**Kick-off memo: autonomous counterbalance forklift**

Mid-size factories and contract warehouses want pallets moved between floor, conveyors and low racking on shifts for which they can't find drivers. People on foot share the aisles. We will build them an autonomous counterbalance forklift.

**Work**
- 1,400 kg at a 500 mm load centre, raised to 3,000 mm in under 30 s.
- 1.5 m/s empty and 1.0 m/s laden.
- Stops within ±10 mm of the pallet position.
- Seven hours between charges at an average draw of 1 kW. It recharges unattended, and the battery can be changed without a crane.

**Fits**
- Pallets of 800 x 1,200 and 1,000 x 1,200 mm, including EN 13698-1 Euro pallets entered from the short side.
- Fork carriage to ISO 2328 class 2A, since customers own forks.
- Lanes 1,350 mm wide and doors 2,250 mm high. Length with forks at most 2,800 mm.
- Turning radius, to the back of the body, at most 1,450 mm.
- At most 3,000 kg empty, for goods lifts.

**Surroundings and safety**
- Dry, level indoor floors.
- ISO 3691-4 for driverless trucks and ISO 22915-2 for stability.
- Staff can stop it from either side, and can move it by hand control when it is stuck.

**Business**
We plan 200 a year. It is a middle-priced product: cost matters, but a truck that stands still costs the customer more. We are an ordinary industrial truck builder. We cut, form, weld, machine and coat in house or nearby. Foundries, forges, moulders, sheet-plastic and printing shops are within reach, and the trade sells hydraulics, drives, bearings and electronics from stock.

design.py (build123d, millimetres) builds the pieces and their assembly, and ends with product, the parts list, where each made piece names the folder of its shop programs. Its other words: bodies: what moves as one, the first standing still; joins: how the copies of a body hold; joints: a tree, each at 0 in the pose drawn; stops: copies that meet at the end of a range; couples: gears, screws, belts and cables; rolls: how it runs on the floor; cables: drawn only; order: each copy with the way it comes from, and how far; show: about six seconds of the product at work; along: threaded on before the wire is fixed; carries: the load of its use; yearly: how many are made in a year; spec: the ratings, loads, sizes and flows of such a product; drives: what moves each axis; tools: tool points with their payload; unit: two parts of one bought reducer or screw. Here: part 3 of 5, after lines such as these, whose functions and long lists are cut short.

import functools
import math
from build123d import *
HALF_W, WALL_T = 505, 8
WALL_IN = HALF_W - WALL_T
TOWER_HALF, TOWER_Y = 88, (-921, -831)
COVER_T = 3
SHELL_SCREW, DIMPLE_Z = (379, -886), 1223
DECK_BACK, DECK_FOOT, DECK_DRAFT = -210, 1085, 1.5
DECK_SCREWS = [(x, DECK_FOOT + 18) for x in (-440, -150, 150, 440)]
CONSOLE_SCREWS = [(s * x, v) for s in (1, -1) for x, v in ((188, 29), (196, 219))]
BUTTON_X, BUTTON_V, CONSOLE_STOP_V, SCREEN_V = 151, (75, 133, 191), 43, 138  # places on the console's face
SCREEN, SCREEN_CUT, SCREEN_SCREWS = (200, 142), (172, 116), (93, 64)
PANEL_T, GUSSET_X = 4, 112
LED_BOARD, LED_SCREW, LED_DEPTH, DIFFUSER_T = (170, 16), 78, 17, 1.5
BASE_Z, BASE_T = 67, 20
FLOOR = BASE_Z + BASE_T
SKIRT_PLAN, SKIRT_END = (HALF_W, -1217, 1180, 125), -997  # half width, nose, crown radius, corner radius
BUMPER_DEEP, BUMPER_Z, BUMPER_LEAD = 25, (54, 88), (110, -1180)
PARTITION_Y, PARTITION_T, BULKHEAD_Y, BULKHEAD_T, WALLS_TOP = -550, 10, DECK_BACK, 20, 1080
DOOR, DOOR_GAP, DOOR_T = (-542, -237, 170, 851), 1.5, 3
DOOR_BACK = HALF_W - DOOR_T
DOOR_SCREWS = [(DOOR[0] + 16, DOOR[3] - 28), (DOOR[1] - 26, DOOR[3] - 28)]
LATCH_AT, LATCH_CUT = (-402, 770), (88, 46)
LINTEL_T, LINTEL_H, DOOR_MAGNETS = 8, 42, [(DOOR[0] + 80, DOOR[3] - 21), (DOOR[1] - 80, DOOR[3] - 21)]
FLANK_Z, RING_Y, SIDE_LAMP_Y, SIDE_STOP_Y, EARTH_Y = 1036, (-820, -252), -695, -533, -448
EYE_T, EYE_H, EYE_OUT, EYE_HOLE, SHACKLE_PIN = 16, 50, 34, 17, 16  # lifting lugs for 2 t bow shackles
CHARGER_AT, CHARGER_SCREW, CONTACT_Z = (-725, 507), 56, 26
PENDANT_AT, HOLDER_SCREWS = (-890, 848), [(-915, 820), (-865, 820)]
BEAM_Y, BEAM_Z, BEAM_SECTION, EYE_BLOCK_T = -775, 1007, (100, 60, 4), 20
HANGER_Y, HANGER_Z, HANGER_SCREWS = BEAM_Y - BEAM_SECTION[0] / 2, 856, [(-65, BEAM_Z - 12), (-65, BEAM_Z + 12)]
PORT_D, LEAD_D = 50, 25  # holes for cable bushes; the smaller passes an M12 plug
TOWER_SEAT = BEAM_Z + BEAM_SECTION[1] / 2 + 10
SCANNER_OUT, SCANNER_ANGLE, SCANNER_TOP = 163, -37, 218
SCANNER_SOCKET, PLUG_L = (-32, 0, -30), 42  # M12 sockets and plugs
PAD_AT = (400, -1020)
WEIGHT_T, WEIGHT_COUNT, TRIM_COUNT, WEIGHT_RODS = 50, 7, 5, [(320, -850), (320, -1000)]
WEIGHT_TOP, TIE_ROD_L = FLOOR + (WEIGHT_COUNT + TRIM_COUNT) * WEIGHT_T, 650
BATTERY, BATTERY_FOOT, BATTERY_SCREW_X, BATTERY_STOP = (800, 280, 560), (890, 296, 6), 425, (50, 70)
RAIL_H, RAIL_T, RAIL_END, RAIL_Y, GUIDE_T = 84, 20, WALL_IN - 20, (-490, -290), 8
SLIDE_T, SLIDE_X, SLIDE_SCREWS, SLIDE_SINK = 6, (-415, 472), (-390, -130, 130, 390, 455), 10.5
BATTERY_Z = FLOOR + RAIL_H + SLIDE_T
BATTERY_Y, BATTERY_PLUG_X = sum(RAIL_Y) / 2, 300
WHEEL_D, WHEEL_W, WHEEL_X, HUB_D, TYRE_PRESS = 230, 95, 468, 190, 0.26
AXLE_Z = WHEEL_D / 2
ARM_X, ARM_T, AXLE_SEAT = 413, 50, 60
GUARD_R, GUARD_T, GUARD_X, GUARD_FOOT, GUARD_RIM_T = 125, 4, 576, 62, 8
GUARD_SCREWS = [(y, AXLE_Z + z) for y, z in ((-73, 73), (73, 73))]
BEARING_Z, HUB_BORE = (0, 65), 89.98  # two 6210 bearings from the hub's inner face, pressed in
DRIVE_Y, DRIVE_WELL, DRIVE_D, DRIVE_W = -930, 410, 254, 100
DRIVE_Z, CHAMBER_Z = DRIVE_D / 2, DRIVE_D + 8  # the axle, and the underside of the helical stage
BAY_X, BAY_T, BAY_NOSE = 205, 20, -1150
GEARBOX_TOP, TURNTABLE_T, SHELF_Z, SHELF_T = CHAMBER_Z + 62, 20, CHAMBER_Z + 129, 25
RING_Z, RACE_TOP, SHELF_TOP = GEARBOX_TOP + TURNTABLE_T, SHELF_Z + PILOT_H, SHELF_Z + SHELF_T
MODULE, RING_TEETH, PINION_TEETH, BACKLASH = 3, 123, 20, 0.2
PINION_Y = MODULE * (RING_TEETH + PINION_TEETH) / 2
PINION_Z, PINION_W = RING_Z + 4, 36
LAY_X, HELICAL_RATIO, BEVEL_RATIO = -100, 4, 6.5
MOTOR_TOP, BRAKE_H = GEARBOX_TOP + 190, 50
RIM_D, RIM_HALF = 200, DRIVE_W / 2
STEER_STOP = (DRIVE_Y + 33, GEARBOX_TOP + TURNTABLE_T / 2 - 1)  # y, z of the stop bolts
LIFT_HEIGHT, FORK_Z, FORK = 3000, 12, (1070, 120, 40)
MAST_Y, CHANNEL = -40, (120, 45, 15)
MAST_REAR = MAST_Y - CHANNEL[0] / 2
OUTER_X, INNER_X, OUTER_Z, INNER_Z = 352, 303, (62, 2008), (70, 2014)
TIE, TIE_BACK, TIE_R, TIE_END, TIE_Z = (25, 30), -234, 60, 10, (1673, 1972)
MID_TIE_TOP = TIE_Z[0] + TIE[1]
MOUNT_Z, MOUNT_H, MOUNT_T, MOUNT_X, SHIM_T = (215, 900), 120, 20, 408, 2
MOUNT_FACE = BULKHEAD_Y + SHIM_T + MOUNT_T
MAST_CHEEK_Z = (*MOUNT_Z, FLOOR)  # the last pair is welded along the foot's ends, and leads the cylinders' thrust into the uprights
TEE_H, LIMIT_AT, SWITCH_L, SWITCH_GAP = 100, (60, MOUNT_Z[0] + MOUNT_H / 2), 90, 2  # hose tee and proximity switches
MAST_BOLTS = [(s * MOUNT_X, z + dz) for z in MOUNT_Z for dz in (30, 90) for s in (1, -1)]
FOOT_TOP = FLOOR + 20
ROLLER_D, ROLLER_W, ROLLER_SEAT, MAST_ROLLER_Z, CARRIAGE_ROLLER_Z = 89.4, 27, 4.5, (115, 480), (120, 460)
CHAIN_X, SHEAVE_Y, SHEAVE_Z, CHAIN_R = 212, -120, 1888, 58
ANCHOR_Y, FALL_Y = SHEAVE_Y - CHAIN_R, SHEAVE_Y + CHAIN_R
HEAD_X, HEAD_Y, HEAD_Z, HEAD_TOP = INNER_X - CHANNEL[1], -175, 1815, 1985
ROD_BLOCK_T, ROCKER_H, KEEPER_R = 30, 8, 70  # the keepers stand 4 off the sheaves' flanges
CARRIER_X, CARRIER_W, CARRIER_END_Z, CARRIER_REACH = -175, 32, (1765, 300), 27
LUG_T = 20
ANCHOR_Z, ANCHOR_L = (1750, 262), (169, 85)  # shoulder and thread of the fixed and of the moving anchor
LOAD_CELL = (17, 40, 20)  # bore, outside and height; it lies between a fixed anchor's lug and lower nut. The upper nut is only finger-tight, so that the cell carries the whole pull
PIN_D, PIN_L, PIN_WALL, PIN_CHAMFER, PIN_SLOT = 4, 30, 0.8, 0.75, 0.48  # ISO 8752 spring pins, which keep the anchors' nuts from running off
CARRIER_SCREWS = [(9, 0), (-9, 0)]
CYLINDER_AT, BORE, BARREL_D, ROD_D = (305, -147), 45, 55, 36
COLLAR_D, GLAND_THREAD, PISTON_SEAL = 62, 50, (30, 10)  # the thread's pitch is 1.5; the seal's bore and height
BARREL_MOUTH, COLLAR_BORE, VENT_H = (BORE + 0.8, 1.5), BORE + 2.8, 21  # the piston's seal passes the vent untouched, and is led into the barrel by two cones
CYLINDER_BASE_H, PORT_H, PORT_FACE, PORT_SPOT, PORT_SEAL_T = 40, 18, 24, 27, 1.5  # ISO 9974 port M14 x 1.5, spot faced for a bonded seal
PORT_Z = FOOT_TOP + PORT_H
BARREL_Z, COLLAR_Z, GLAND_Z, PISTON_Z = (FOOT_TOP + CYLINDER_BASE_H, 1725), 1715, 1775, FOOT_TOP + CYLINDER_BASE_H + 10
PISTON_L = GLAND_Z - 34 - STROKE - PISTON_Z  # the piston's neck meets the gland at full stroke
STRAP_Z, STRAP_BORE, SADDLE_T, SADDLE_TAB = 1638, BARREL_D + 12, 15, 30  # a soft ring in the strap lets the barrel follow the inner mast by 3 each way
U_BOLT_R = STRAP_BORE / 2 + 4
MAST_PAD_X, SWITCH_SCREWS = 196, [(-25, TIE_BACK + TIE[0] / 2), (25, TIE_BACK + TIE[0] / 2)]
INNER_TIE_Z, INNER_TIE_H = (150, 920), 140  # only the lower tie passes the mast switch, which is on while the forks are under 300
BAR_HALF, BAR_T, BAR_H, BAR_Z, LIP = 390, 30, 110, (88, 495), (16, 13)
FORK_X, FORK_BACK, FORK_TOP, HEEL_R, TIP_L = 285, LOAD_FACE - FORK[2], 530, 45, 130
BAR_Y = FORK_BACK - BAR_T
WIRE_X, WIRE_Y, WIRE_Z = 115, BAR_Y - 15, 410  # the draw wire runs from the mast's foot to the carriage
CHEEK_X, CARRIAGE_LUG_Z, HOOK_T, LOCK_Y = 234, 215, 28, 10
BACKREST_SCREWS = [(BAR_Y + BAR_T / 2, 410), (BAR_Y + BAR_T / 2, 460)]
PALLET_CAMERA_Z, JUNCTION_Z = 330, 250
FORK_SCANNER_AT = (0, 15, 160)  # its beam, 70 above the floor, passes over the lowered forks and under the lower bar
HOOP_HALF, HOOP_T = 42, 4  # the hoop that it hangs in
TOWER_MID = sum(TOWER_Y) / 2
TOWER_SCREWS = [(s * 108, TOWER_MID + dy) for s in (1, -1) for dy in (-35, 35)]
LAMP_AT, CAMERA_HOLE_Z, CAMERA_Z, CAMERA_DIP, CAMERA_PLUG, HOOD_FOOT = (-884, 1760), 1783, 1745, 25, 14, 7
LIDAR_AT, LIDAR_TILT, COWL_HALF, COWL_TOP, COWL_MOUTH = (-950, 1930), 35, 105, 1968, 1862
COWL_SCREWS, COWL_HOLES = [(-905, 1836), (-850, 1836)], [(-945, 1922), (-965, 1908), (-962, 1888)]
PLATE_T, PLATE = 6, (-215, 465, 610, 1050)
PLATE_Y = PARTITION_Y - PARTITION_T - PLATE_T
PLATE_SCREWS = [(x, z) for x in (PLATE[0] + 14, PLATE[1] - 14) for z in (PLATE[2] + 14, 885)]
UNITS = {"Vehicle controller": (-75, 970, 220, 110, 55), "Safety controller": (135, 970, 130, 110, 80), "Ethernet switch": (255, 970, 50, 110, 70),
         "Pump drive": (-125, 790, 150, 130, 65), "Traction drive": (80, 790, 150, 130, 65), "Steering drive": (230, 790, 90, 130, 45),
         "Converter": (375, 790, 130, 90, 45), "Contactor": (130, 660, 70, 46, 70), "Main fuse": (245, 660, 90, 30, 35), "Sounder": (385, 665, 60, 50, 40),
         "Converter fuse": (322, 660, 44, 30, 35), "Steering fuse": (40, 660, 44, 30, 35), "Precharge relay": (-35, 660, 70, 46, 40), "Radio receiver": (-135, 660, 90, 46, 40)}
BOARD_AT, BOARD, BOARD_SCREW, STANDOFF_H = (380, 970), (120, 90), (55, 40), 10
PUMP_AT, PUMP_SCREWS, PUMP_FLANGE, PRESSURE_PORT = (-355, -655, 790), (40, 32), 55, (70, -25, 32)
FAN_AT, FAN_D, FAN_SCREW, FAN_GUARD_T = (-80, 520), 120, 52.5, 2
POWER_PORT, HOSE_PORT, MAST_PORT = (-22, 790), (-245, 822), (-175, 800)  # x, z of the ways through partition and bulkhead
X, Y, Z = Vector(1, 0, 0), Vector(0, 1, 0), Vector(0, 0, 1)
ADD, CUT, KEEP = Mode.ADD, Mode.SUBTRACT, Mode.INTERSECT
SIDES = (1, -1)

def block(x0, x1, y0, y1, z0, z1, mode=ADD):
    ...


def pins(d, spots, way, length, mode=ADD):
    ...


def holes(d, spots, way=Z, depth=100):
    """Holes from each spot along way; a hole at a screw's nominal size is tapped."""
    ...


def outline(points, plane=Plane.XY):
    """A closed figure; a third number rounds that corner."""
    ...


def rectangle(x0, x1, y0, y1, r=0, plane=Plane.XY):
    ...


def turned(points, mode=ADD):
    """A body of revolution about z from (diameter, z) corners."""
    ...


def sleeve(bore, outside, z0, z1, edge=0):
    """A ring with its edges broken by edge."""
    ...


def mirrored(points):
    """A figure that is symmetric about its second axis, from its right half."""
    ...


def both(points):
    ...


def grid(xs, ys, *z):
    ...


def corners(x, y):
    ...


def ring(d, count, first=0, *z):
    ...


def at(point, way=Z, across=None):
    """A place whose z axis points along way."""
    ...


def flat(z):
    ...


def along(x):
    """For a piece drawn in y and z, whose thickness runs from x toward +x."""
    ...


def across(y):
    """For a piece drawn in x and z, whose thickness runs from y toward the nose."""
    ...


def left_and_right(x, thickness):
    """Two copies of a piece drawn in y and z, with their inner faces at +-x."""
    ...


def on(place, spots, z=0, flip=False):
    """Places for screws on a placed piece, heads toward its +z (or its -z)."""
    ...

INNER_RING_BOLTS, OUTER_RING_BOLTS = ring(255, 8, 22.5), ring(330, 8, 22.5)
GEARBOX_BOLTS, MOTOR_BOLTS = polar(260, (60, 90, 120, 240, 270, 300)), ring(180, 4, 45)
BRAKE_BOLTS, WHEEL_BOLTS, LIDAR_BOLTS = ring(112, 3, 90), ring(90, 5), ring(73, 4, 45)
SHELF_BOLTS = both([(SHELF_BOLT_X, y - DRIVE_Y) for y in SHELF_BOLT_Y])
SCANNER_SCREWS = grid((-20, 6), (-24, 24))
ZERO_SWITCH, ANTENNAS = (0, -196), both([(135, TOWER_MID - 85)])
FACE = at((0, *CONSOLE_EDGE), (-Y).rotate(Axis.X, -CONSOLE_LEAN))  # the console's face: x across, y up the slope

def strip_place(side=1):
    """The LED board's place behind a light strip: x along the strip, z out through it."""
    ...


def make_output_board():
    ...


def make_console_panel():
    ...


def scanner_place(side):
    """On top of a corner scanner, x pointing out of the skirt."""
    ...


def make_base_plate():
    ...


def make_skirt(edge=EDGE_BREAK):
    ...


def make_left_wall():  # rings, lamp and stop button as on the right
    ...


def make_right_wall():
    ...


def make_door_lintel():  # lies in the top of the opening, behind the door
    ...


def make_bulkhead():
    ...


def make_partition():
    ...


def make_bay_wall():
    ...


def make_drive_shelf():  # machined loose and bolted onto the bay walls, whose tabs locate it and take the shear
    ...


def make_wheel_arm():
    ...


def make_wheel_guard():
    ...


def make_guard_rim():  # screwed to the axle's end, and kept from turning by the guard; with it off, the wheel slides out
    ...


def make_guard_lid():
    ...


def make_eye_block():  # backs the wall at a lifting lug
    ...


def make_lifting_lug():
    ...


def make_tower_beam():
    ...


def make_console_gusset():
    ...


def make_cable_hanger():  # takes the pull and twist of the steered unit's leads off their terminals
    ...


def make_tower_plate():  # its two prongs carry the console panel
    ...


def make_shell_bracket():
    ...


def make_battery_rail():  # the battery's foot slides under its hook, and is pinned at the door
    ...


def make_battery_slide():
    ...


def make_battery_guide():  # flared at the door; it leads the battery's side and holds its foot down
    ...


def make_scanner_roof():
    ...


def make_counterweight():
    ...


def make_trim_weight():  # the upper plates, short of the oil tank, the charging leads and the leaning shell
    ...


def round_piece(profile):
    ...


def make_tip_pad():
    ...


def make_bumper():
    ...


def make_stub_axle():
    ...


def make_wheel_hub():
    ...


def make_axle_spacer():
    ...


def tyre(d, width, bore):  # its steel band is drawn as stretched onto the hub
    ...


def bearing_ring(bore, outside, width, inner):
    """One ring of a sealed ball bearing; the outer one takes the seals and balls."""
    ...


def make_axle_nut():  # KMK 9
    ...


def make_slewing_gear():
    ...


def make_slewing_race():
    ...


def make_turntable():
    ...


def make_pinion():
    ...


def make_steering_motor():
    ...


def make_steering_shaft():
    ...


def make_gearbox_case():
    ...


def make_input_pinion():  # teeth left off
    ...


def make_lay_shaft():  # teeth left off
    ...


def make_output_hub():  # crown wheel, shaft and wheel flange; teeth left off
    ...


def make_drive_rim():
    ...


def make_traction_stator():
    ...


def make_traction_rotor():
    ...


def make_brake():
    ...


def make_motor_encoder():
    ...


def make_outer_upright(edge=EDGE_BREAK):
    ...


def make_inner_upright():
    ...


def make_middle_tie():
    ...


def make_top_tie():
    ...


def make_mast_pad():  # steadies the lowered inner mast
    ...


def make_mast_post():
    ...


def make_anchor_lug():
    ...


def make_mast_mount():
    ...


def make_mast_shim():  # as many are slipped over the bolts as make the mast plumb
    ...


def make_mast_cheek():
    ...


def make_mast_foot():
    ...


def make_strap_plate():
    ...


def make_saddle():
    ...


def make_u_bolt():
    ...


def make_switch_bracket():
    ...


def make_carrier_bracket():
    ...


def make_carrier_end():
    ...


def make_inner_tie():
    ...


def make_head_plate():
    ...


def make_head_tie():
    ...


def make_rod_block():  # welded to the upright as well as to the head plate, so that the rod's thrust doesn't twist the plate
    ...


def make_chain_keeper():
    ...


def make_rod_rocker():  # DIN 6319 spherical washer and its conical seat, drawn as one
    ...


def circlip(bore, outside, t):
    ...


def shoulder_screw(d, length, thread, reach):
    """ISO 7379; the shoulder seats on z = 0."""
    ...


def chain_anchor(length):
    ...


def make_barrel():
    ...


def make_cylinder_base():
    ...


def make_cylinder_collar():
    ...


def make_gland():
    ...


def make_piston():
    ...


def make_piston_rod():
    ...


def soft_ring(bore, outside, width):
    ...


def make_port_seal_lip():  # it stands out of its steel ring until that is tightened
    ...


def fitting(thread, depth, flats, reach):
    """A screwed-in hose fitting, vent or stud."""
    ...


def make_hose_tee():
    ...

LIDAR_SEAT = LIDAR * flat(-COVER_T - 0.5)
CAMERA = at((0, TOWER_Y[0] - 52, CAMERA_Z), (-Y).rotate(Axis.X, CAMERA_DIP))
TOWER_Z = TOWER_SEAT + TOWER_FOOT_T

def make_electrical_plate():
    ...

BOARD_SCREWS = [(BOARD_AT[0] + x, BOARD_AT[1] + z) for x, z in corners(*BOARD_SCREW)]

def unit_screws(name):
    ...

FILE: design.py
# ======== Bought units, by their outsides
def electrical_unit(name, fins=0, posts=0):
    """A case on a base with two ears; power posts on its face, and a row of plugs."""
    x, z, w, h, depth = UNITS[name]
    with BuildPart() as p:
        extrude(rectangle(-w / 2, w / 2, -h / 2 - 14, h / 2 + 14, 4), 5)
        extrude(rectangle(-w / 2, w / 2, -h / 2, h / 2, 5), depth - 10)
        block(-w / 2 + 8, w / 2 - 8, h / 2 - 22, h / 2 - 8, depth - 10, depth)
        for k in range(fins):
            block(w * ((k + 1) / (fins + 1) - 0.5) - 1.5, w * ((k + 1) / (fins + 1) - 0.5) + 1.5, -h / 2 + 8, h / 2 - 30, depth - 10, depth - 2)
        if posts:
            pins(10, [(w * ((k + 0.5) / posts - 0.5), -h / 2 + 10, depth - 10) for k in range(posts)], Z, 10)
        holes(5.5, [(u - x, v - z) for u, v in unit_screws(name)])
    return p.part


def make_battery():
    (w, d, h), foot = BATTERY, BATTERY_FOOT
    with BuildPart() as p:
        extrude(rectangle(-w / 2, w / 2, -d / 2, d / 2, 10), h)
        extrude(rectangle(-foot[0] / 2, foot[0] / 2, -foot[1] / 2, foot[1] / 2, 8), foot[2])
        block(BATTERY_PLUG_X, BATTERY_PLUG_X + 80, -30, 30, h, h + 66)  # plug for the supply, charging and CAN leads
        block(w / 2 - 70, w / 2, -120, -60, h, h + 28)  # socket for a hand charger, facing the door
        block(w / 2 - 30, w / 2, -115, -65, h + 5, h + 23, CUT)
        block(w / 2, w / 2 + 30, -70, 70, h - 110, h - 90)  # grip
        holes(12.5, grid([BATTERY_SCREW_X], [y - BATTERY_Y for y in RAIL_Y]))
        holes(12, [(*BATTERY_STOP, h)], -Z, 20)
    return p.part


def make_battery_stop():  # meets the lintel with the battery half out, and is unscrewed once a trolley has taken it
    with BuildPart() as p:
        hexagon(19, 0, 90)
        pins(12, [(0, 0)], -Z, 16)
    return p.part


def make_pump_block():
    back = PARTITION_Y - PARTITION_T - PUMP_AT[1]
    with BuildPart() as p:
        block(-70, 70, -70, back, 0, 64)
        pins(20, [(70, 30, 32)], X, 40)  # G3/8 outlet with its elbow
        pins(24, [(HOSE_PORT[0] - PUMP_AT[0], 16, 32)], Y, 44)
        pins(38, [(-30, -70, 32)], -Y, 55)  # coil of the lowering valve
        pins(22, [(30, -70, 32)], -Y, 30)  # relief valve
        holes(10, both([(PUMP_SCREWS[0], back, PUMP_SCREWS[1])]), -Y, 20)
        holes(6, corners(PUMP_FLANGE, PUMP_FLANGE))
        holes(14, [PRESSURE_PORT], -X, 16)
    return p.part


def make_pump_motor():
    with BuildPart() as p:
        turned([(0, 0), (128, 0), (128, 16), (120, 18), (120, 190), (126, 192), (126, 222, 8), (0, 222)])
        pins(10, [(55, y, 205) for y in (-24, 0, 24)], X, 22)
        extrude(rectangle(-66, 66, -66, 66, 10), 10)
        holes(6.6, corners(PUMP_FLANGE, PUMP_FLANGE))
    return p.part


def make_oil_tank():
    with BuildPart() as p:
        turned([(0, -345), (180, -345, 20), (180, -52, 14), (120, -46), (120, 0), (0, 0)])
        extrude(rectangle(-66, 66, -66, 66, 10), -10)
        holes(6.6, corners(PUMP_FLANGE, PUMP_FLANGE), -Z, 10)
        pins(34, [(78, 0, -80)], X, 30)  # filler and breather
    return p.part


def make_fan():
    with BuildPart() as p:
        extrude(rectangle(-FAN_D / 2, FAN_D / 2, -FAN_D / 2, FAN_D / 2, 6), 25)
        holes(FAN_D - 6, [(0, 0)])
        pins(44, [(0, 0)], Z, 24)
        with Locations((0, 0, 12)), PolarLocations(39, 7):
            Box(38, 26, 1.5, rotation=(35, 0, 0))
        holes(4.5, corners(FAN_SCREW, FAN_SCREW))
    return p.part


def make_fan_guard():
    with BuildPart() as p:
        with BuildSketch():
            RectangleRounded(FAN_D, FAN_D, 6)
            for k, r in enumerate((57, 49, 47, 39, 37, 29, 27, 19)):
                Circle(r, mode=ADD if k % 2 else CUT)
            for angle in (45, -45):
                Rectangle(FAN_D, 3, rotation=angle)
        extrude(amount=FAN_GUARD_T)
        holes(4.5, corners(FAN_SCREW, FAN_SCREW))
    return p.part


def panel_device(head):
    """A 22 mm device: its head from (diameter, z) corners, and the threaded barrel and contact block behind it."""
    return round_piece([(0, -42), (20, -42), (20, -20), (22, -20), (22, head[0][1]), *head, (0, head[-1][1])])


def make_stop_button():
    return panel_device([(29, 0), (29, 12), (24, 12), (24, 19), (40, 21), (40, 30, 4), (26, 33)])


def make_key_switch():
    with BuildPart() as p:
        add(panel_device([(30, 0), (30, 3), (27, 4), (27, 16), (24, 18)]))
        extrude(outline([(-4, 17), (4, 17), (4, 24), (11, 27, 2), (11, 40, 6), (-11, 40, 6), (-11, 27, 2), (-4, 24)], Plane.XZ), 1.2, both=True)
    return p.part


def make_panel_socket():
    with BuildPart() as p:
        add(panel_device([(33, 0), (33, 4), (29, 5), (29, 14), (20, 15), (20, 22)]))
        holes(12, [(0, 0, 17)])
    return p.part


def make_tower_lamp():
    return panel_device([(60, 0), (60, 34, 26)])


def make_side_lamp():
    with BuildPart() as p:
        add(panel_device([(30, 0), (30, 4)]))
        extrude(outline(mirrored([(34, -29), (56, -12), (56, 12), (34, 29)])), 12)
        for z, length, width in ((12, 92, 48), (34, 76, 38), (46, 48, 20)):
            with BuildSketch(Plane.XY.offset(z)):
                SlotOverall(length, width)
        loft(ruled=True)
    return p.part


def make_panel_nut():
    with BuildPart() as p:
        hexagon(26, 0, 5)
        holes(22, [(0, 0)])
    return p.part


def make_touch_panel():
    w, h = SCREEN
    with BuildPart() as p:
        extrude(rectangle(-w / 2, w / 2, -h / 2, h / 2, 4), 12)
        block(1 - SCREEN_CUT[0] / 2, SCREEN_CUT[0] / 2 - 1, 1 - SCREEN_CUT[1] / 2, SCREEN_CUT[1] / 2 - 1, -30, 0)
        block(-78, 78, -45, 45, 10, 12, CUT)
        holes(3, corners(*SCREEN_SCREWS), Z, 9)
        holes(3.5, grid([88], (-15, 0, 15), 12), -Z, 1)  # indicator lamps
    return p.part


def slab(w, h, z0, z1, r=0, tapped=0):
    """A plain case or pane; tapped gives it two M4 holes in its back."""
    with BuildPart() as p:
        extrude(rectangle(-w / 2, w / 2, -h / 2, h / 2, r, Plane.XY.offset(z0)), z1 - z0)
        if tapped:
            holes(4, both([(tapped, 0)]), Z, 10)
    return p.part


def make_lifting_ring():
    """A bow shackle, hanging; z runs along its pin."""
    with BuildPart() as p:
        with Locations(Location((0, -39.5), (0, 90, 0))):
            Torus(23, 6.5)
        block(-7, 7, -30, 0, -10.3, 10.3, CUT)
        for s in SIDES:
            pins(32, [(0, 0, s * 10.3)], s * Z, 13)
        holes(SHACKLE_PIN + 0.5, [(0, 0)])
        holes(SHACKLE_PIN, [(0, 0)], -Z)
    return p.part


def make_shackle_pin():
    with BuildPart() as p:
        turned([(0, -25), (14, -25), (SHACKLE_PIN, -24), (SHACKLE_PIN, 23.3), (22, 23.3), (22, 28), (0, 28)])
        pins(18, [(-3, 0, 34)], X, 6)
    return p.part


def make_charging_block():
    with BuildPart() as p:
        extrude(rectangle(-68, 68, -47, 47, 18), 28)
        holes(6.6, both([(CHARGER_SCREW, 0)]))
        holes(11.5, both([(CHARGER_SCREW, 0, 18)]))
        holes(10, [(0, s * CONTACT_Z) for s in SIDES])
    return p.part


def make_charging_contact():
    with BuildPart() as p:
        with BuildSketch(Plane.XY.offset(28)):
            SlotOverall(126, 31)
        extrude(amount=3)
        pins(10.06, [(0, 0, -22)], Z, 50)
        holes(9, [(0, 0, 30)])
    return p.part


def make_pendant():
    """Hangs by its hood on the holder; x points away from the wall."""
    arched = lambda half, top, x: outline([(-half, 0), (half, 0), (half, top, half - 14), (-half, top, half - 14)], Plane.YZ.offset(x))
    with BuildPart() as p:
        extrude(arched(45, 84, 8), 92, dir=X)
        extrude(Pos(0, 0, 6) * arched(40, 73, 76), 30, dir=X, mode=CUT)
        extrude(outline([(88, 0), (100, 0), (100, 60)], Plane.XZ), 50, both=True, mode=CUT)
        extrude(arched(46, 85, 79) - arched(44, 83, 79), 1.5, dir=X, mode=CUT)  # seam of its front ring
        for x, z, length in ((64, 0, 36), (62, -50, 34), (54, -104, 30)):
            with BuildSketch(Plane((x, 0, z))):
                RectangleRounded(length, 28, 10)
        loft(ruled=True)
        extrude(rectangle(30, 76, -19, 19, 10, Plane.XY.offset(-114)), 10)
    return p.part


def make_pendant_face():
    with BuildPart() as p:
        extrude(outline([(-39, 7), (39, 7), (39, 78, 25), (-39, 78, 25)]), 1)
    return p.part


def make_door_latch():
    w, h = LATCH_CUT
    with BuildPart() as p:
        extrude(rectangle(-w / 2 - 4, w / 2 + 4, -h / 2 - 4, h / 2 + 4, 3), 1.5)
        block(0.2 - w / 2, w / 2 - 0.2, 0.2 - h / 2, h / 2 - 0.2, -22, 0)
        for s in SIDES:  # spring barbs behind the door
            extrude(outline([(s * (w / 2 - 1), -DOOR_T), (s * (w / 2 + 0.6), -DOOR_T), (s * (w / 2 - 1), -DOOR_T - 10)], Plane.XZ), 10, both=True)
        block(-w / 2 + 18, w / 2 - 4, -h / 2 + 4, h / 2 - 4, -18, 2, CUT)
        block(-w / 2 + 2, -w / 2 + 10, -h / 2 - 3, h / 2 + 3, 1.5, 6)
    return p.part


def make_scanner():
    """Hangs upside down; the round end is its window."""
    with BuildPart() as p:
        extrude(outline([(-32, -36), (10, -36, 8), (33, -17, 8), (33, 17, 8), (10, 36, 8), (-32, 36)]), -72)
        turned([(0, -108), (40, -108, 3), (50, -72), (0, -72)])
        pins(12, [SCANNER_SOCKET], -X, 10)
        holes(4, SCANNER_SCREWS, -Z, 10)
        for s in SIDES:
            holes(4, [(-8, s * 36, -26)], -s * Y, 10)
    return p.part


def make_lidar():
    with BuildPart() as p:
        turned([(0, 0), (84, 0), (84, 7), (64, 8), (64, 22), (62, 24), (60, 84, 5), (0, 84)])
        holes(4.5, LIDAR_BOLTS)
        holes(8, [(x, y, 7) for x, y in LIDAR_BOLTS], Z, 3)
    return p.part


def make_tower_camera():
    with BuildPart() as p:
        block(-24, 24, -25, 25, -20, 18)
        pins(14, both([(12, 0, 18)]), Z, 2)
        pins(12, [(0, CAMERA_PLUG, -20)], -Z, 10)
        for s in SIDES:
            holes(4, [(s * 24, 0, 0)], -s * X, 10)
    return p.part


def make_lead_plug():  # IEC 61076-2-101 M12, keyed, moulded onto its lead
    return round_piece([(12, 0), (14.5, 0), (14.5, 14), (13, 15), (13, 32), (10, PLUG_L), (7, PLUG_L), (7, 11), (12, 11)])


def make_pressure_sensor():  # M14 x 1.5 stud with its own soft seal
    with BuildPart() as p:
        turned([(0, -12), (14, -12), (14, 0), (20, 0), (20, 42), (12, 42), (12, 54), (0, 54)])
        hexagon(22, 0, 10)
    return p.part


def make_wire_encoder():
    with BuildPart() as p:
        block(-56, 56, -22, 22, 0, 4)
        extrude(rectangle(-38, 38, -25, 30, 6), 76)
        pins(10, [(0, 25, 76)], Z, 8)
        holes(5.5, both([(48, 0)]))
    return p.part


def threaded_barrel(d, inside, head_d, head_l):
    """A sensor, aerial or stud: its thread goes inside by so much, and its head bears on the face."""
    return round_piece([(0, -inside), (d, -inside), (d, 0), (head_d, 0), (head_d, head_l - 1), (head_d - 2, head_l), (0, head_l)])


def make_proximity_switch():
    """From its sensing face back; the gap is set by its thread."""
    return round_piece([(0, 0), (11, 0), (12, 0.5), (12, SWITCH_L), (0, SWITCH_L)])


def bush(hole, length):
    """A push-in cable bush with a rounded mouth."""
    return round_piece([(hole - 6, -length), (hole - 1, -length), (hole + 0.1, 2 - length), (hole + 0.1, 0), (hole + 6, 0), (hole + 6, 2), (hole - 6, 2, 1.5)])


def make_standoff():
    with BuildPart() as p:
        hexagon(5.5, 0, STANDOFF_H)
        pins(3, [(0, 0)], -Z, 5)
        holes(3, [(0, 0, STANDOFF_H)], -Z, 7)
    return p.part


# ======== Standard fasteners
FLATS = {6: 10, 8: 13, 12: 18, 16: 24, 20: 30}
SOCKET_HEADS = {3: (5.5, 2.5), 4: (7, 3), 5: (8.5, 4), 6: (10, 5), 8: (13, 6), 10: (16, 8), 12: (18, 10)}


def hexagon(flats, z0, z1, mode=ADD):
    extrude(outline(ring(flats / math.cos(math.pi / 6), 6), Plane.XY.offset(z0)), z1 - z0, mode=mode)


@functools.cache
def screw(standard, d, length):
    shank = [(0, -length), (d - 1.2, -length), (d, 0.6 - length), (d, 0)]
    with BuildPart() as p:
        if standard == "ISO4017":
            turned([*shank, (0, 0)])
            hexagon(FLATS[d], 0, 0.625 * d)
        elif standard == "ISO4762":
            head, key = SOCKET_HEADS[d]
            turned([*shank, (head, 0), (head, 0.9 * d), (0.9 * head, d), (0, d)])
            hexagon(key, 0.45 * d, d, CUT)
        elif standard == "ISO10642":
            turned([*shank[:-1], (d, -0.62 * d), (2.24 * d, 0), (0, 0)])
            hexagon(0.66 * d, -0.4 * d, 0, CUT)
        elif standard == "ISO7380":
            head = {3: 5.7, 4: 7.6, 5: 9.5, 6: 10.5, 8: 14}[d]
            turned([*shank, (head, 0), (head, 0.08 * d), (0.86 * head, 0.3 * d), (0.8 * d, 0.55 * d), (0, 0.55 * d)])
            hexagon(0.62 * d, 0.2 * d, d, CUT)
        else:
            turned([*shank, (5.6, 0), (5.6, 1.6), (4, 2.4), (0, 2.4)])
    return p.part


def nut(d, height=0):
    with BuildPart() as p:
        hexagon(FLATS[d], 0, height or {6: 5.2, 8: 6.8, 16: 14.8, 20: 18}[d])
        holes(d, [(0, 0)])
    return p.part


def make_anchor_pin():
    with BuildPart() as pin:
        with Locations((0, 0, -PIN_L / 2)):
            Cylinder(PIN_D / 2, PIN_L)
            chamfer(pin.edges().filter_by(GeomType.CIRCLE), PIN_CHAMFER, 0.5 * PIN_WALL)
            Cylinder(PIN_D / 2 - PIN_WALL, PIN_L, mode=Mode.SUBTRACT)
        with Locations((0, -PIN_D / 2, -PIN_L / 2)):
            Box(PIN_SLOT, PIN_D, PIN_L, mode=Mode.SUBTRACT)
    return pin.part


def washer(bore, outside, t):
    with BuildPart() as p:
        sleeve(bore, outside, 0, t)
    return p.part

# ======== Places
def pair(x, y, z, inward=False):
    """On the right and on the left, with z pointing out to the side."""
    return [at((s * x, y, z), s * X * (-1 if inward else 1)) for s in SIDES]


def standing(x, y, z):
    """On the right and on the left, upright, with x pointing out to the side."""
    return [at((s * x, y, z), Z, s * X) for s in SIDES]


def shifted(places, *by):
    return [Location(by) * place for place in places]


def raised(places, *heights):
    return [place * flat(z) for place in places for z in heights]


def copies(piece, places):
    return [place * piece for place in places]


DRIVE = Location((0, DRIVE_Y, 0))
DRIVE_AXLE = at((0, DRIVE_Y, DRIVE_Z), X)
PINION_AXIS = DRIVE * Location((0, PINION_Y, PINION_Z), (0, 0, 180 / PINION_TEETH))
WHEELS, SHEAVES = pair(WHEEL_X, 0, AXLE_Z), pair(CHAIN_X, SHEAVE_Y, SHEAVE_Z, True)
SCANNERS, STRIPS = [scanner_place(s) for s in SIDES], [strip_place(s) for s in SIDES]
FORK_SCANNER = at(FORK_SCANNER_AT, Z, Y)
CYLINDERS = standing(*CYLINDER_AT, 0)
MAST_STUBS = [place for z in MAST_ROLLER_Z for place in pair(INNER_X, MAST_Y, z)]
CARRIAGE_STUBS = [place for z in CARRIAGE_ROLLER_Z for place in pair(CHEEK_X + 20, MAST_Y, z)]
STUBS, PORTS = MAST_STUBS + CARRIAGE_STUBS, pair(CYLINDER_AT[0] - PORT_FACE, CYLINDER_AT[1], PORT_Z, True)
FIXED_ANCHORS, MOVING_ANCHORS = (on(flat(0), both([(CHAIN_X, y)]), z) for y, z in zip((ANCHOR_Y, FALL_Y), ANCHOR_Z))
CARRIER_ENDS = [at((CARRIER_X, ANCHOR_Y - CARRIER_REACH, CARRIER_END_Z[0]), Y, -X), at((CARRIER_X, FALL_Y + CARRIER_REACH, CARRIER_END_Z[1]), -Y)]
MAST_PADS = [at((s * MAST_PAD_X, TIE_BACK + TIE[0], TIE_Z[1] + TIE[1] / 2), Y) for s in SIDES]
FORKS = [Location((s * FORK_X, FORK_BACK, FORK_Z)) for s in SIDES]
LIFTING_LUGS = [at((s * HALF_W, y + s * EYE_T / 2, FLANK_Z), -s * Y, s * X) for y in RING_Y for s in SIDES]
SHACKLES = [at((s * (HALF_W + EYE_OUT), y, FLANK_Z - (EYE_HOLE - SHACKLE_PIN) / 2), -Y) for y in RING_Y for s in SIDES]
PLUGS = [*(place * at(SCANNER_SOCKET, -X) for place in SCANNERS), CAMERA * at((0, CAMERA_PLUG, -20), -Z), FORK_SCANNER * at(SCANNER_SOCKET, -X)]
PANEL = FACE * flat(-COVER_T)
CONSOLE_STOP = PANEL * Location((0, CONSOLE_STOP_V))
KEYS, SOCKETS = (on(PANEL, grid([s * BUTTON_X], BUTTON_V)) for s in (-1, 1))
SIDE_STOPS, SIDE_LAMPS, TOWER_LAMPS = pair(HALF_W, SIDE_STOP_Y, FLANK_Z), pair(HALF_W, SIDE_LAMP_Y, FLANK_Z), pair(TOWER_HALF, *LAMP_AT)
CHARGER, PENDANT, PUMP = at((HALF_W, *CHARGER_AT), X), Location((HALF_W, *PENDANT_AT)), Location(PUMP_AT)
PLATE_FACE, FAN = across(PLATE_Y), at((FAN_AT[0], PARTITION_Y - PARTITION_T, FAN_AT[1]), -Y)
TEE, WIRE_ENCODER = at((0, MOUNT_FACE, MOUNT_Z[0] + TEE_H + 5), Y, -X), Location((WIRE_X, WIRE_Y - 25, FOOT_TOP))
SWITCHES = [DRIVE * Location((*ZERO_SWITCH, RING_Z + SWITCH_GAP)), at((LIMIT_AT[0], MAST_REAR - 20 - SWITCH_GAP, LIMIT_AT[1]), -Y)]
SWITCH_NUTS = [DRIVE * Location((*ZERO_SWITCH, SHELF_TOP)), at((LIMIT_AT[0], MOUNT_FACE, LIMIT_AT[1]), Y)]
SHELL_WASHERS, DECK_WASHERS = on(flat(0), both([SHELL_SCREW]), DIMPLE_Z), [at((x, DECK_BACK + COVER_T, z), Y) for x, z in DECK_SCREWS]
PORT_BUSHES = [*(at((x, PARTITION_Y, z), Y) for x, z in (POWER_PORT, HOSE_PORT)), *on(across(BULKHEAD_Y - BULKHEAD_T), (HOSE_PORT, MAST_PORT)),
               at((0, TOWER_MID, TOWER_SEAT - 10), -Z), *on(across(HANGER_Y), [(0, HANGER_Z)], 4)]
LEAD_BUSHES = [*(place * at((SKIRT_PLAN[3] - SCANNER_OUT, 0, -30), X) for place in SCANNERS), Location((*BUMPER_LEAD, FLOOR))]
UNIT = {name: PLATE_FACE * Location(UNITS[name][:2]) for name in UNITS}

# Standard, thread, length and places of each kind of screw
SCREWS = {
    "Guard screw, thread lock": ("ISO7380", 6, 10, [place for y, z in GUARD_SCREWS for place in pair(GUARD_X + GUARD_T, y, z)]),
    "Guard rim screw, thread lock": ("ISO10642", 8, 20, pair(GUARD_X - 0.29, 0, AXLE_Z)),
    "Pad screw, thread lock": ("ISO4762", 12, 40, on(flat(0), both([PAD_AT]), BASE_Z - 25, True)),
    "Shelf bolt, thread lock": ("ISO4762", 10, 45, on(DRIVE, SHELF_BOLTS, SHELF_TOP)),
    "Race bolt, thread lock": ("ISO4762", 10, 40, on(DRIVE, INNER_RING_BOLTS, SHELF_TOP)),
    "Turntable bolt, thread lock": ("ISO4762", 10, 40, on(DRIVE, OUTER_RING_BOLTS, GEARBOX_TOP, True)),
    "Gearbox bolt, thread lock": ("ISO4762", 10, 30, on(DRIVE, GEARBOX_BOLTS, GEARBOX_TOP - 15, True)),
    "Motor screw, thread lock": ("ISO4762", 8, 25, on(DRIVE, MOTOR_BOLTS, GEARBOX_TOP + 14)),
    "Brake screw, thread lock": ("ISO4762", 6, 60, on(DRIVE, BRAKE_BOLTS, MOTOR_TOP + BRAKE_H)),
    "Encoder screw": ("ISO4762", 3, 10, on(DRIVE, both([(34, 0)]), MOTOR_TOP + BRAKE_H + 3)),
    "Wheel bolt, thread lock": ("ISO4762", 12, 35, on(DRIVE_AXLE, WHEEL_BOLTS, -4)),
    "Steering screw, thread lock": ("ISO4762", 6, 25, on(DRIVE * Location((0, PINION_Y)), corners(36, 36), SHELF_TOP + 12)),
    "Pinion screw, thread lock": ("ISO4762", 8, 20, on(PINION_AXIS, [(0, 0)], -2, True)),
    "Stop bolt, thread lock": ("ISO4017", 16, 45, pair(BAY_X + BAY_T, *STEER_STOP)),
    "Pump screw": ("ISO4762", 10, 25, [at((PUMP_AT[0] + s * PUMP_SCREWS[0], PARTITION_Y, PUMP_AT[2] + PUMP_SCREWS[1]), Y) for s in SIDES]),
    "Pump flange screw": ("ISO4762", 6, 25, [*on(PUMP, corners(PUMP_FLANGE, PUMP_FLANGE), 74), *on(PUMP, corners(PUMP_FLANGE, PUMP_FLANGE), -10, True)]),
    "Plate screw": ("ISO4762", 8, 16, on(PLATE_FACE, PLATE_SCREWS)),
    "Unit screw": ("ISO4762", 5, 10, on(PLATE_FACE, [spot for name in UNITS for spot in unit_screws(name)], 5)),
    "Board screw": ("ISO7380", 3, 6, on(PLATE_FACE, BOARD_SCREWS, STANDOFF_H + 1.6)),
    "Fan screw": ("ISO4762", 4, 35, on(FAN, corners(FAN_SCREW, FAN_SCREW), 25 + FAN_GUARD_T)),
    "Mast bolt, thread lock": ("ISO4017", 16, 40, [at((x, MOUNT_FACE, z), Y) for x, z in MAST_BOLTS]),
    "Slide screw": ("ISO10642", 4, 12, on(flat(0), grid(SLIDE_SCREWS, RAIL_Y), BATTERY_Z - 0.77)),
    "Earth screw": ("ISO4762", 5, 25, [at((WALL_IN, EARTH_Y, FLANK_Z), -X)]),
    "Hanger screw": ("ISO4762", 4, 8, on(across(HANGER_Y), HANGER_SCREWS, 4)),
    "Tower screw, thread lock": ("ISO4762", 8, 16, on(flat(0), TOWER_SCREWS, TOWER_Z)),
    "Console screw": ("ISO7380", 4, 10, on(FACE, CONSOLE_SCREWS, 3)),
    "Screen screw": ("ISO4762", 3, 10, on(PANEL * Location((0, SCREEN_V)), corners(*SCREEN_SCREWS), -PANEL_T, True)),
    "Shell screw": ("ISO7380", 6, 12, raised(SHELL_WASHERS, 1.6)),
    "Deck screw": ("ISO7380", 6, 20, raised(DECK_WASHERS, 1.6)),
    "Door screw": ("ISO7380", 5, 10, on(along(HALF_W), DOOR_SCREWS)),
    "Holder screw": ("ISO7380", 5, 10, on(along(HALF_W), HOLDER_SCREWS, 3)),
    "Charger screw": ("ISO4762", 6, 25, on(CHARGER, both([(CHARGER_SCREW, 0)]), 18)),
    "Scanner screw": ("ISO7380", 4, 10, [spot for place in SCANNERS for spot in on(place, SCANNER_SCREWS, 4)]),
    "Hoop screw": ("ISO7380", 4, 10, on(FORK_SCANNER, SCANNER_SCREWS, HOOP_T)),
    "Scanner guard screw": ("ISO7380", 4, 10, [place * at((-8, s * 38, -26), s * Y) for place in SCANNERS for s in SIDES]),
    "Lidar screw": ("ISO4762", 4, 12, on(LIDAR_SEAT, LIDAR_BOLTS, 7)),
    "Cowl screw": ("ISO7380", 3, 6, [place for y, z in COWL_SCREWS for place in pair(COWL_HALF, y, z)]),
    "Hood screw": ("ISO7380", 3, 10, on(across(TOWER_Y[0]), both([(33, CAMERA_Z - 8)]), HOOD_FOOT)),
    "Camera screw": ("ISO7380", 4, 10, [CAMERA * place for place in pair(27, 0, 0)]),
    "LED screw": ("TAPPING", 2.9, 9.5, [spot for place in STRIPS for spot in on(place, both([(LED_SCREW, 0)]), 0, True)]),
    "Rod screw, thread lock": ("ISO4762", 12, 65, raised(CYLINDERS, HEAD_Z + ROD_BLOCK_T + ROCKER_H)),
    "Mast pad screw, thread lock": ("ISO10642", 6, 40, raised(MAST_PADS, 7.72)),
    "Bracket screw": ("ISO4762", 5, 35, on(flat(0), SWITCH_SCREWS, TIE_Z[0], True)),
    "Fixed carrier screw": ("ISO4762", 5, 16, on(CARRIER_ENDS[0], CARRIER_SCREWS, -4, True)),
    "Moving carrier screw": ("ISO4762", 5, 16, on(CARRIER_ENDS[1], CARRIER_SCREWS, -4, True)),
    "Wire encoder screw": ("ISO4762", 5, 16, on(WIRE_ENCODER, both([(48, 0)]), 4)),
    "Tee screw": ("ISO4762", 10, 45, on(TEE, [(0, -5)], 28)),
    "Backrest screw, thread lock": ("ISO4762", 10, 25, [place for y, z in BACKREST_SCREWS for place in pair(BAR_HALF + 8, y, z)]),
    "Sensor screw": ("ISO4762", 4, 12, on(across(BAR_Y), both([(30, PALLET_CAMERA_Z), (30, JUNCTION_Z)]), 6)),
}


def screws(name):
    *size, places = SCREWS[name]
    return copies(screw(*size), places)


if __name__ == "__main__":
    assembly = Compound(children=[
        flat(BASE_Z) * make_base_plate(),  # Base plate-1
        flat(FLOOR) * make_skirt(),  # Skirt-1
        along(WALL_IN) * make_right_wall(),  # Right wall-1
        along(-HALF_W) * make_left_wall(),  # Left wall-1
        across(BULKHEAD_Y) * make_bulkhead(),  # Bulkhead-1
        across(PARTITION_Y) * make_partition(),  # Partition-1
        *copies(make_bay_wall(), left_and_right(BAY_X, BAY_T)),  # Bay wall
        DRIVE * flat(SHELF_Z) * make_drive_shelf(),  # Drive shelf-1
        *screws("Shelf bolt, thread lock"),  # Shelf bolt, thread lock
        *copies(make_wheel_arm(), left_and_right(ARM_X, ARM_T)),  # Wheel arm
        *copies(make_wheel_guard(), left_and_right(WALL_IN, GUARD_X - WALL_IN)),  # Wheel guard
        *copies(make_guard_rim(), pair(GUARD_X - GUARD_RIM_T, 0, 0)),  # Guard rim
        *screws("Guard rim screw, thread lock"),  # Guard rim screw, thread lock
        *copies(make_guard_lid(), left_and_right(GUARD_X, GUARD_T)),  # Guard lid
        *screws("Guard screw, thread lock"),  # Guard screw, thread lock
        *copies(make_eye_block(), [at((x, RING_Y[0], FLANK_Z), X) for x in (WALL_IN - EYE_BLOCK_T, -WALL_IN)] + [at((x, RING_Y[1], FLANK_Z), -X) for x in (WALL_IN, EYE_BLOCK_T - WALL_IN)]),  # Eye block
        *copies(make_lifting_lug(), LIFTING_LUGS),  # Lifting lug
        at((EYE_BLOCK_T - WALL_IN, BEAM_Y, BEAM_Z), X) * make_tower_beam(),  # Tower beam-1
        flat(TOWER_SEAT - 10) * make_tower_plate(),  # Tower plate-1
        PANEL * flat(-PANEL_T) * make_console_panel(),  # Console panel-1
        *copies(make_console_gusset(), left_and_right(GUSSET_X, 6)),  # Console gusset
        *copies(make_shell_bracket(), left_and_right(SHELL_SCREW[0] - 20, 40)),  # Shell bracket
        *copies(make_battery_rail(), [at((0, y + RAIL_T / 2, FLOOR), -Y) for y in RAIL_Y]),  # Battery rail
        *copies(make_battery_guide(), [Location((0, PARTITION_Y, BATTERY_Z + 7)), Location((0, BULKHEAD_Y - BULKHEAD_T, BATTERY_Z + 7 + GUIDE_T), (180, 0, 0))]),  # Battery guide
        *copies(make_battery_slide(), on(flat(0), grid([0], RAIL_Y), FLOOR + RAIL_H)),  # Battery slide
        *screws("Slide screw"),  # Slide screw
        along(DOOR_BACK - LINTEL_T) * make_door_lintel(),  # Door lintel-1
        *copies(round_piece([(0, 0), (12, 0), (12, 8), (0, 8)]), on(along(DOOR_BACK - 8), DOOR_MAGNETS)),  # Door magnet
        *screws("Earth screw"),  # Earth screw
        *copies(make_scanner_roof(), SCANNERS),  # Scanner roof
        *copies(make_tip_pad(), on(flat(0), both([PAD_AT]), BASE_Z - 45)),  # Anti-tip pad
        *screws("Pad screw, thread lock"),  # Pad screw, thread lock
        flat(BUMPER_Z[0]) * make_bumper(),  # Bumper strip-1
        *copies(make_counterweight(), [Location((0, 0, FLOOR + (k + left) * WEIGHT_T), (0, 180 * left, 0)) for k in range(WEIGHT_COUNT) for left in (0, 1)]),  # Counterweight
        *copies(make_trim_weight(), [Location((0, 0, FLOOR + (WEIGHT_COUNT + k + left) * WEIGHT_T), (0, 180 * left, 0)) for k in range(TRIM_COUNT) for left in (0, 1)]),  # Trim weight
        *copies(round_piece([(0, 0), (20, 0), (20, -TIE_ROD_L), (0, -TIE_ROD_L)]), on(flat(0), both(WEIGHT_RODS), BASE_Z + TIE_ROD_L)),  # Tie rod
        *copies(washer(21, 37, 3), on(flat(0), both(WEIGHT_RODS), WEIGHT_TOP)),  # Tie rod washer
        *copies(nut(20), on(flat(0), both(WEIGHT_RODS), WEIGHT_TOP + 3)),  # Tie rod nut

        *copies(make_stub_axle(), pair(ARM_X, 0, AXLE_Z)),  # Stub axle
        *copies(make_wheel_hub(), WHEELS),  # Wheel hub
        *copies(tyre(WHEEL_D, WHEEL_W, HUB_D), WHEELS),  # Load tyre
        *copies(bearing_ring(50, 90, 20, True), raised(WHEELS, *BEARING_Z)),  # Wheel bearing inner
        *copies(bearing_ring(50, 90, 20, False), raised(WHEELS, *BEARING_Z)),  # Wheel bearing outer
        *copies(make_axle_spacer(), raised(WHEELS, 20)),  # Axle spacer
        *copies(make_axle_nut(), raised(WHEELS, BEARING_Z[1] + 20)),  # Axle nut

        DRIVE * flat(RING_Z) * make_slewing_race(),  # Slewing bearing inner-1
        DRIVE * flat(RING_Z) * make_slewing_gear(),  # Slewing bearing gear-1
        *screws("Race bolt, thread lock"),  # Race bolt, thread lock
        DRIVE * flat(GEARBOX_TOP) * make_turntable(),  # Turntable-1
        *screws("Turntable bolt, thread lock"),  # Turntable bolt, thread lock
        DRIVE * make_gearbox_case(),  # Gearbox case-1
        DRIVE * flat(CHAMBER_Z) * make_input_pinion(),  # Gearbox input-1
        DRIVE * Location((LAY_X, 0, CHAMBER_Z)) * make_lay_shaft(),  # Gearbox lay shaft-1
        DRIVE_AXLE * make_output_hub(),  # Gearbox output-1
        *screws("Gearbox bolt, thread lock"),  # Gearbox bolt, thread lock
        DRIVE_AXLE * make_drive_rim(),  # Drive rim-1
        DRIVE_AXLE * flat(-RIM_HALF) * tyre(DRIVE_D, DRIVE_W, RIM_D),  # Drive tyre-1
        *screws("Wheel bolt, thread lock"),  # Wheel bolt, thread lock
        DRIVE * flat(GEARBOX_TOP) * make_traction_stator(),  # Traction stator-1
        DRIVE * flat(GEARBOX_TOP) * make_traction_rotor(),  # Traction rotor-1
        *screws("Motor screw, thread lock"),  # Motor screw, thread lock
        DRIVE * flat(MOTOR_TOP) * make_brake(),  # Traction brake-1
        *screws("Brake screw, thread lock"),  # Brake screw, thread lock
        DRIVE * flat(MOTOR_TOP + BRAKE_H) * make_motor_encoder(),  # Traction encoder-1
        *screws("Encoder screw"),  # Encoder screw
        DRIVE * Location((0, PINION_Y, SHELF_TOP)) * make_steering_motor(),  # Steering motor-1
        PINION_AXIS * make_steering_shaft(),  # Steering shaft-1
        PINION_AXIS * make_pinion(),  # Steering pinion-1
        PINION_AXIS * flat(-2) * washer(8.4, 30, 2),  # Pinion washer-1
        *screws("Pinion screw, thread lock"),  # Pinion screw, thread lock
        *screws("Steering screw, thread lock"),  # Steering screw, thread lock
        *screws("Stop bolt, thread lock"),  # Stop bolt, thread lock
        SWITCHES[0] * make_proximity_switch(),  # Zero switch-1
        *copies(nut(12, 6), SWITCH_NUTS),  # Switch nut

        PUMP * make_pump_block(),  # Pump block-1
        PUMP * flat(64) * make_pump_motor(),  # Pump motor-1
        PUMP * make_oil_tank(),  # Oil tank-1
        PUMP * at(PRESSURE_PORT, X) * make_pressure_sensor(),  # Pressure sensor-1
        *screws("Pump flange screw"),  # Pump flange screw
        *screws("Pump screw"),  # Pump screw
        FAN * make_fan(),  # Fan-1
        FAN * flat(25) * make_fan_guard(),  # Finger guard-1
        *screws("Fan screw"),  # Fan screw
        across(PLATE_Y + PLATE_T) * make_electrical_plate(),  # Electrical plate-1
        *screws("Plate screw"),  # Plate screw
        UNIT["Vehicle controller"] * electrical_unit("Vehicle controller", fins=12),  # Vehicle controller-1
        UNIT["Safety controller"] * electrical_unit("Safety controller"),  # Safety controller-1
        UNIT["Ethernet switch"] * electrical_unit("Ethernet switch"),  # Ethernet switch-1
        UNIT["Pump drive"] * electrical_unit("Pump drive", posts=5),  # Pump drive-1
        UNIT["Traction drive"] * electrical_unit("Traction drive", posts=5),  # Traction drive-1
        UNIT["Steering drive"] * electrical_unit("Steering drive", fins=6),  # Steering drive-1
        UNIT["Converter"] * electrical_unit("Converter", fins=9),  # Converter-1
        UNIT["Contactor"] * electrical_unit("Contactor", posts=2),  # Contactor-1
        UNIT["Main fuse"] * electrical_unit("Main fuse", posts=2),  # Main fuse-1
        UNIT["Converter fuse"] * electrical_unit("Converter fuse", posts=2),  # Converter fuse-1
        UNIT["Steering fuse"] * electrical_unit("Steering fuse", posts=2),  # Steering fuse-1
        UNIT["Sounder"] * electrical_unit("Sounder"),  # Sounder-1
        UNIT["Precharge relay"] * electrical_unit("Precharge relay", posts=2),  # Precharge relay-1
        UNIT["Radio receiver"] * electrical_unit("Radio receiver"),  # Radio receiver-1
        *screws("Unit screw"),  # Unit screw
        *copies(make_standoff(), on(PLATE_FACE, BOARD_SCREWS)),  # Standoff
        PLATE_FACE * Location((*BOARD_AT, STANDOFF_H)) * make_output_board(),  # Output board-1
        *screws("Board screw"),  # Board screw
        Location((0, BATTERY_Y, BATTERY_Z)) * make_battery(),  # Battery-1
        Location((BATTERY_STOP[0], BATTERY_Y + BATTERY_STOP[1], BATTERY_Z + BATTERY[2])) * make_battery_stop(),  # Battery stop-1
        *copies(shoulder_screw(12, SLIDE_T + BATTERY_FOOT[2], 10, 16), on(flat(0), grid([BATTERY_SCREW_X], RAIL_Y), FLOOR + RAIL_H)),  # Battery screw
        across(HANGER_Y) * make_cable_hanger(),  # Cable hanger-1
        *screws("Hanger screw"),  # Hanger screw
        *copies(bush(PORT_D, 16), PORT_BUSHES),  # Port bush
        *copies(bush(LEAD_D, 8), LEAD_BUSHES),  # Lead bush
        *copies(threaded_barrel(12, 14, 18, 110), on(flat(0), ANTENNAS, TOWER_SEAT)),  # Antenna

        *copies(make_outer_upright(), [at((s * OUTER_X, MAST_Y, OUTER_Z[0]), Z, s * Y) for s in SIDES]),  # Outer upright
        flat(TIE_Z[0]) * make_middle_tie(),  # Middle tie-1
        flat(TIE_Z[1]) * make_top_tie(),  # Top tie-1
        *copies(make_anchor_lug(), on(flat(0), both([(CHAIN_X, ANCHOR_Y)]), MID_TIE_TOP - LUG_T)),  # Anchor lug
        *copies(make_mast_post(), on(flat(0), both([(CHAIN_X, TIE_BACK + 20)]), MID_TIE_TOP)),  # Mast post
        *copies(make_mast_mount(), [at((0, MOUNT_FACE, z), -Y) for z in MOUNT_Z]),  # Mast mount
        *copies(make_mast_shim(), [at((s * MOUNT_X, BULKHEAD_Y + SHIM_T, z), -Y) for z in MOUNT_Z for s in SIDES]),  # Mast shim
        *copies(make_mast_cheek(), [place for z in MAST_CHEEK_Z for place in shifted(left_and_right(OUTER_X, MOUNT_T), 0, 0, z)]),  # Mast cheek
        flat(FLOOR) * make_mast_foot(),  # Mast foot-1
        *screws("Mast bolt, thread lock"),  # Mast bolt, thread lock
        *copies(make_strap_plate(), shifted(left_and_right(OUTER_X, 6), 0, 0, STRAP_Z)),  # Strap plate
        *copies(make_saddle(), raised(CYLINDERS, STRAP_Z - SADDLE_T / 2)),  # Saddle
        *copies(make_u_bolt(), raised(CYLINDERS, STRAP_Z)),  # U-bolt
        *copies(nut(8), [place for x, inward in ((OUTER_X + 6, False), (OUTER_X, True)) for s in SIDES for place in pair(x, CYLINDER_AT[1] + s * U_BOLT_R, STRAP_Z, inward)]),  # Strap nut
        *copies(soft_ring(BARREL_D + 0.1, STRAP_BORE + 1, 18), raised(CYLINDERS, STRAP_Z - 9)),  # Strap cushion
        *copies(make_mast_pad(), MAST_PADS),  # Mast pad
        *screws("Mast pad screw, thread lock"),  # Mast pad screw, thread lock
        *copies(nut(6), raised(MAST_PADS, -TIE[0] - 5.2)),  # Mast pad nut
        Location((0, TIE_BACK + TIE[0] / 2, MID_TIE_TOP)) * make_switch_bracket(),  # Switch bracket-1
        *screws("Bracket screw"),  # Bracket screw
        *copies(make_carrier_bracket(), raised(CARRIER_ENDS, -4)),  # Carrier bracket
        *copies(make_carrier_end(), CARRIER_ENDS),  # Carrier end
        *screws("Fixed carrier screw"),  # Fixed carrier screw
        *screws("Moving carrier screw"),  # Moving carrier screw
        WIRE_ENCODER * make_wire_encoder(),  # Height encoder-1
        *screws("Wire encoder screw"),  # Wire encoder screw
        SWITCHES[1] * make_proximity_switch(),  # Mast limit switch-1
        TEE * make_hose_tee(),  # Hose tee-1
        *screws("Tee screw"),  # Tee screw
        *copies(chain_anchor(ANCHOR_L[0]), FIXED_ANCHORS),  # Fixed chain anchor
        *copies(make_anchor_pin(), [place * at((PIN_L / 2, 0, 6 - length), X) for places, length in zip((FIXED_ANCHORS, MOVING_ANCHORS), ANCHOR_L) for place in places]),  # Anchor pin
        *copies(washer(*LOAD_CELL), on(flat(0), both([(CHAIN_X, ANCHOR_Y)]), MID_TIE_TOP - LUG_T - LOAD_CELL[2])),  # Chain load cell
        *copies(nut(16), raised(on(flat(0), both([(CHAIN_X, ANCHOR_Y)]), MID_TIE_TOP), 0, -LUG_T - LOAD_CELL[2] - 14.8)),  # Fixed anchor nut

        *copies(make_cylinder_base(), raised(CYLINDERS, FOOT_TOP)),  # Cylinder base
        *copies(make_barrel(), raised(CYLINDERS, BARREL_Z[0])),  # Cylinder barrel
        *copies(make_cylinder_collar(), raised(CYLINDERS, COLLAR_Z)),  # Cylinder collar
        *copies(make_gland(), raised(CYLINDERS, GLAND_Z)),  # Cylinder gland
        *copies(circlip(ROD_D + 0.06, ROD_D + 3, 9.8), raised(CYLINDERS, GLAND_Z - 29.9)),  # Rod guide ring
        *copies(soft_ring(ROD_D - 0.6, ROD_D + 8.2, 6), raised(CYLINDERS, GLAND_Z + 4)),  # Rod wiper
        *copies(make_piston(), raised(CYLINDERS, PISTON_Z)),  # Piston
        *copies(soft_ring(PISTON_SEAL[0], BORE + 2.2, PISTON_SEAL[1]), raised(CYLINDERS, PISTON_Z + 8.1)),  # Piston seal
        *copies(circlip(BORE - 3, BORE - 0.06, 9.8), raised(CYLINDERS, PISTON_Z + 25.1)),  # Guide ring
        *copies(make_piston_rod(), raised(CYLINDERS, PISTON_Z + PISTON_L)),  # Piston rod
        *copies(make_rod_rocker(), [*raised(CYLINDERS, HEAD_Z - ROCKER_H), *raised(CYLINDERS, HEAD_Z + ROD_BLOCK_T)]),  # Rod rocker
        *screws("Rod screw, thread lock"),  # Rod screw, thread lock
        *copies(washer(17.3, 22, PORT_SEAL_T), PORTS),  # Port seal ring
        *copies(make_port_seal_lip(), PORTS),  # Port seal lip
        *copies(fitting(14, 12, 22, 30), raised(PORTS, PORT_SEAL_T)),  # Burst valve
        *copies(fitting(10, 7, 14, 26), pair(CYLINDER_AT[0] + COLLAR_D / 2, CYLINDER_AT[1], COLLAR_Z + VENT_H)),  # Cylinder vent

        *copies(make_inner_upright(), [at((s * INNER_X, MAST_Y, INNER_Z[0]), Z, s * Y) for s in SIDES]),  # Inner upright
        *copies(make_inner_tie(), [at((0, MAST_REAR, z), -Y) for z in INNER_TIE_Z]),  # Inner tie

        *copies(make_head_plate(), left_and_right(HEAD_X, 20)),  # Head plate
        flat(HEAD_TOP) * make_head_tie(),  # Head tie-1
        *copies(make_rod_block(), [Location((s * CYLINDER_AT[0], CYLINDER_AT[1], HEAD_Z + ROD_BLOCK_T * left), (0, 180 * left, 0)) for left, s in enumerate(SIDES)]),  # Rod block
        *copies(make_chain_keeper(), left_and_right(CHAIN_X - 10, 20)),  # Chain keeper
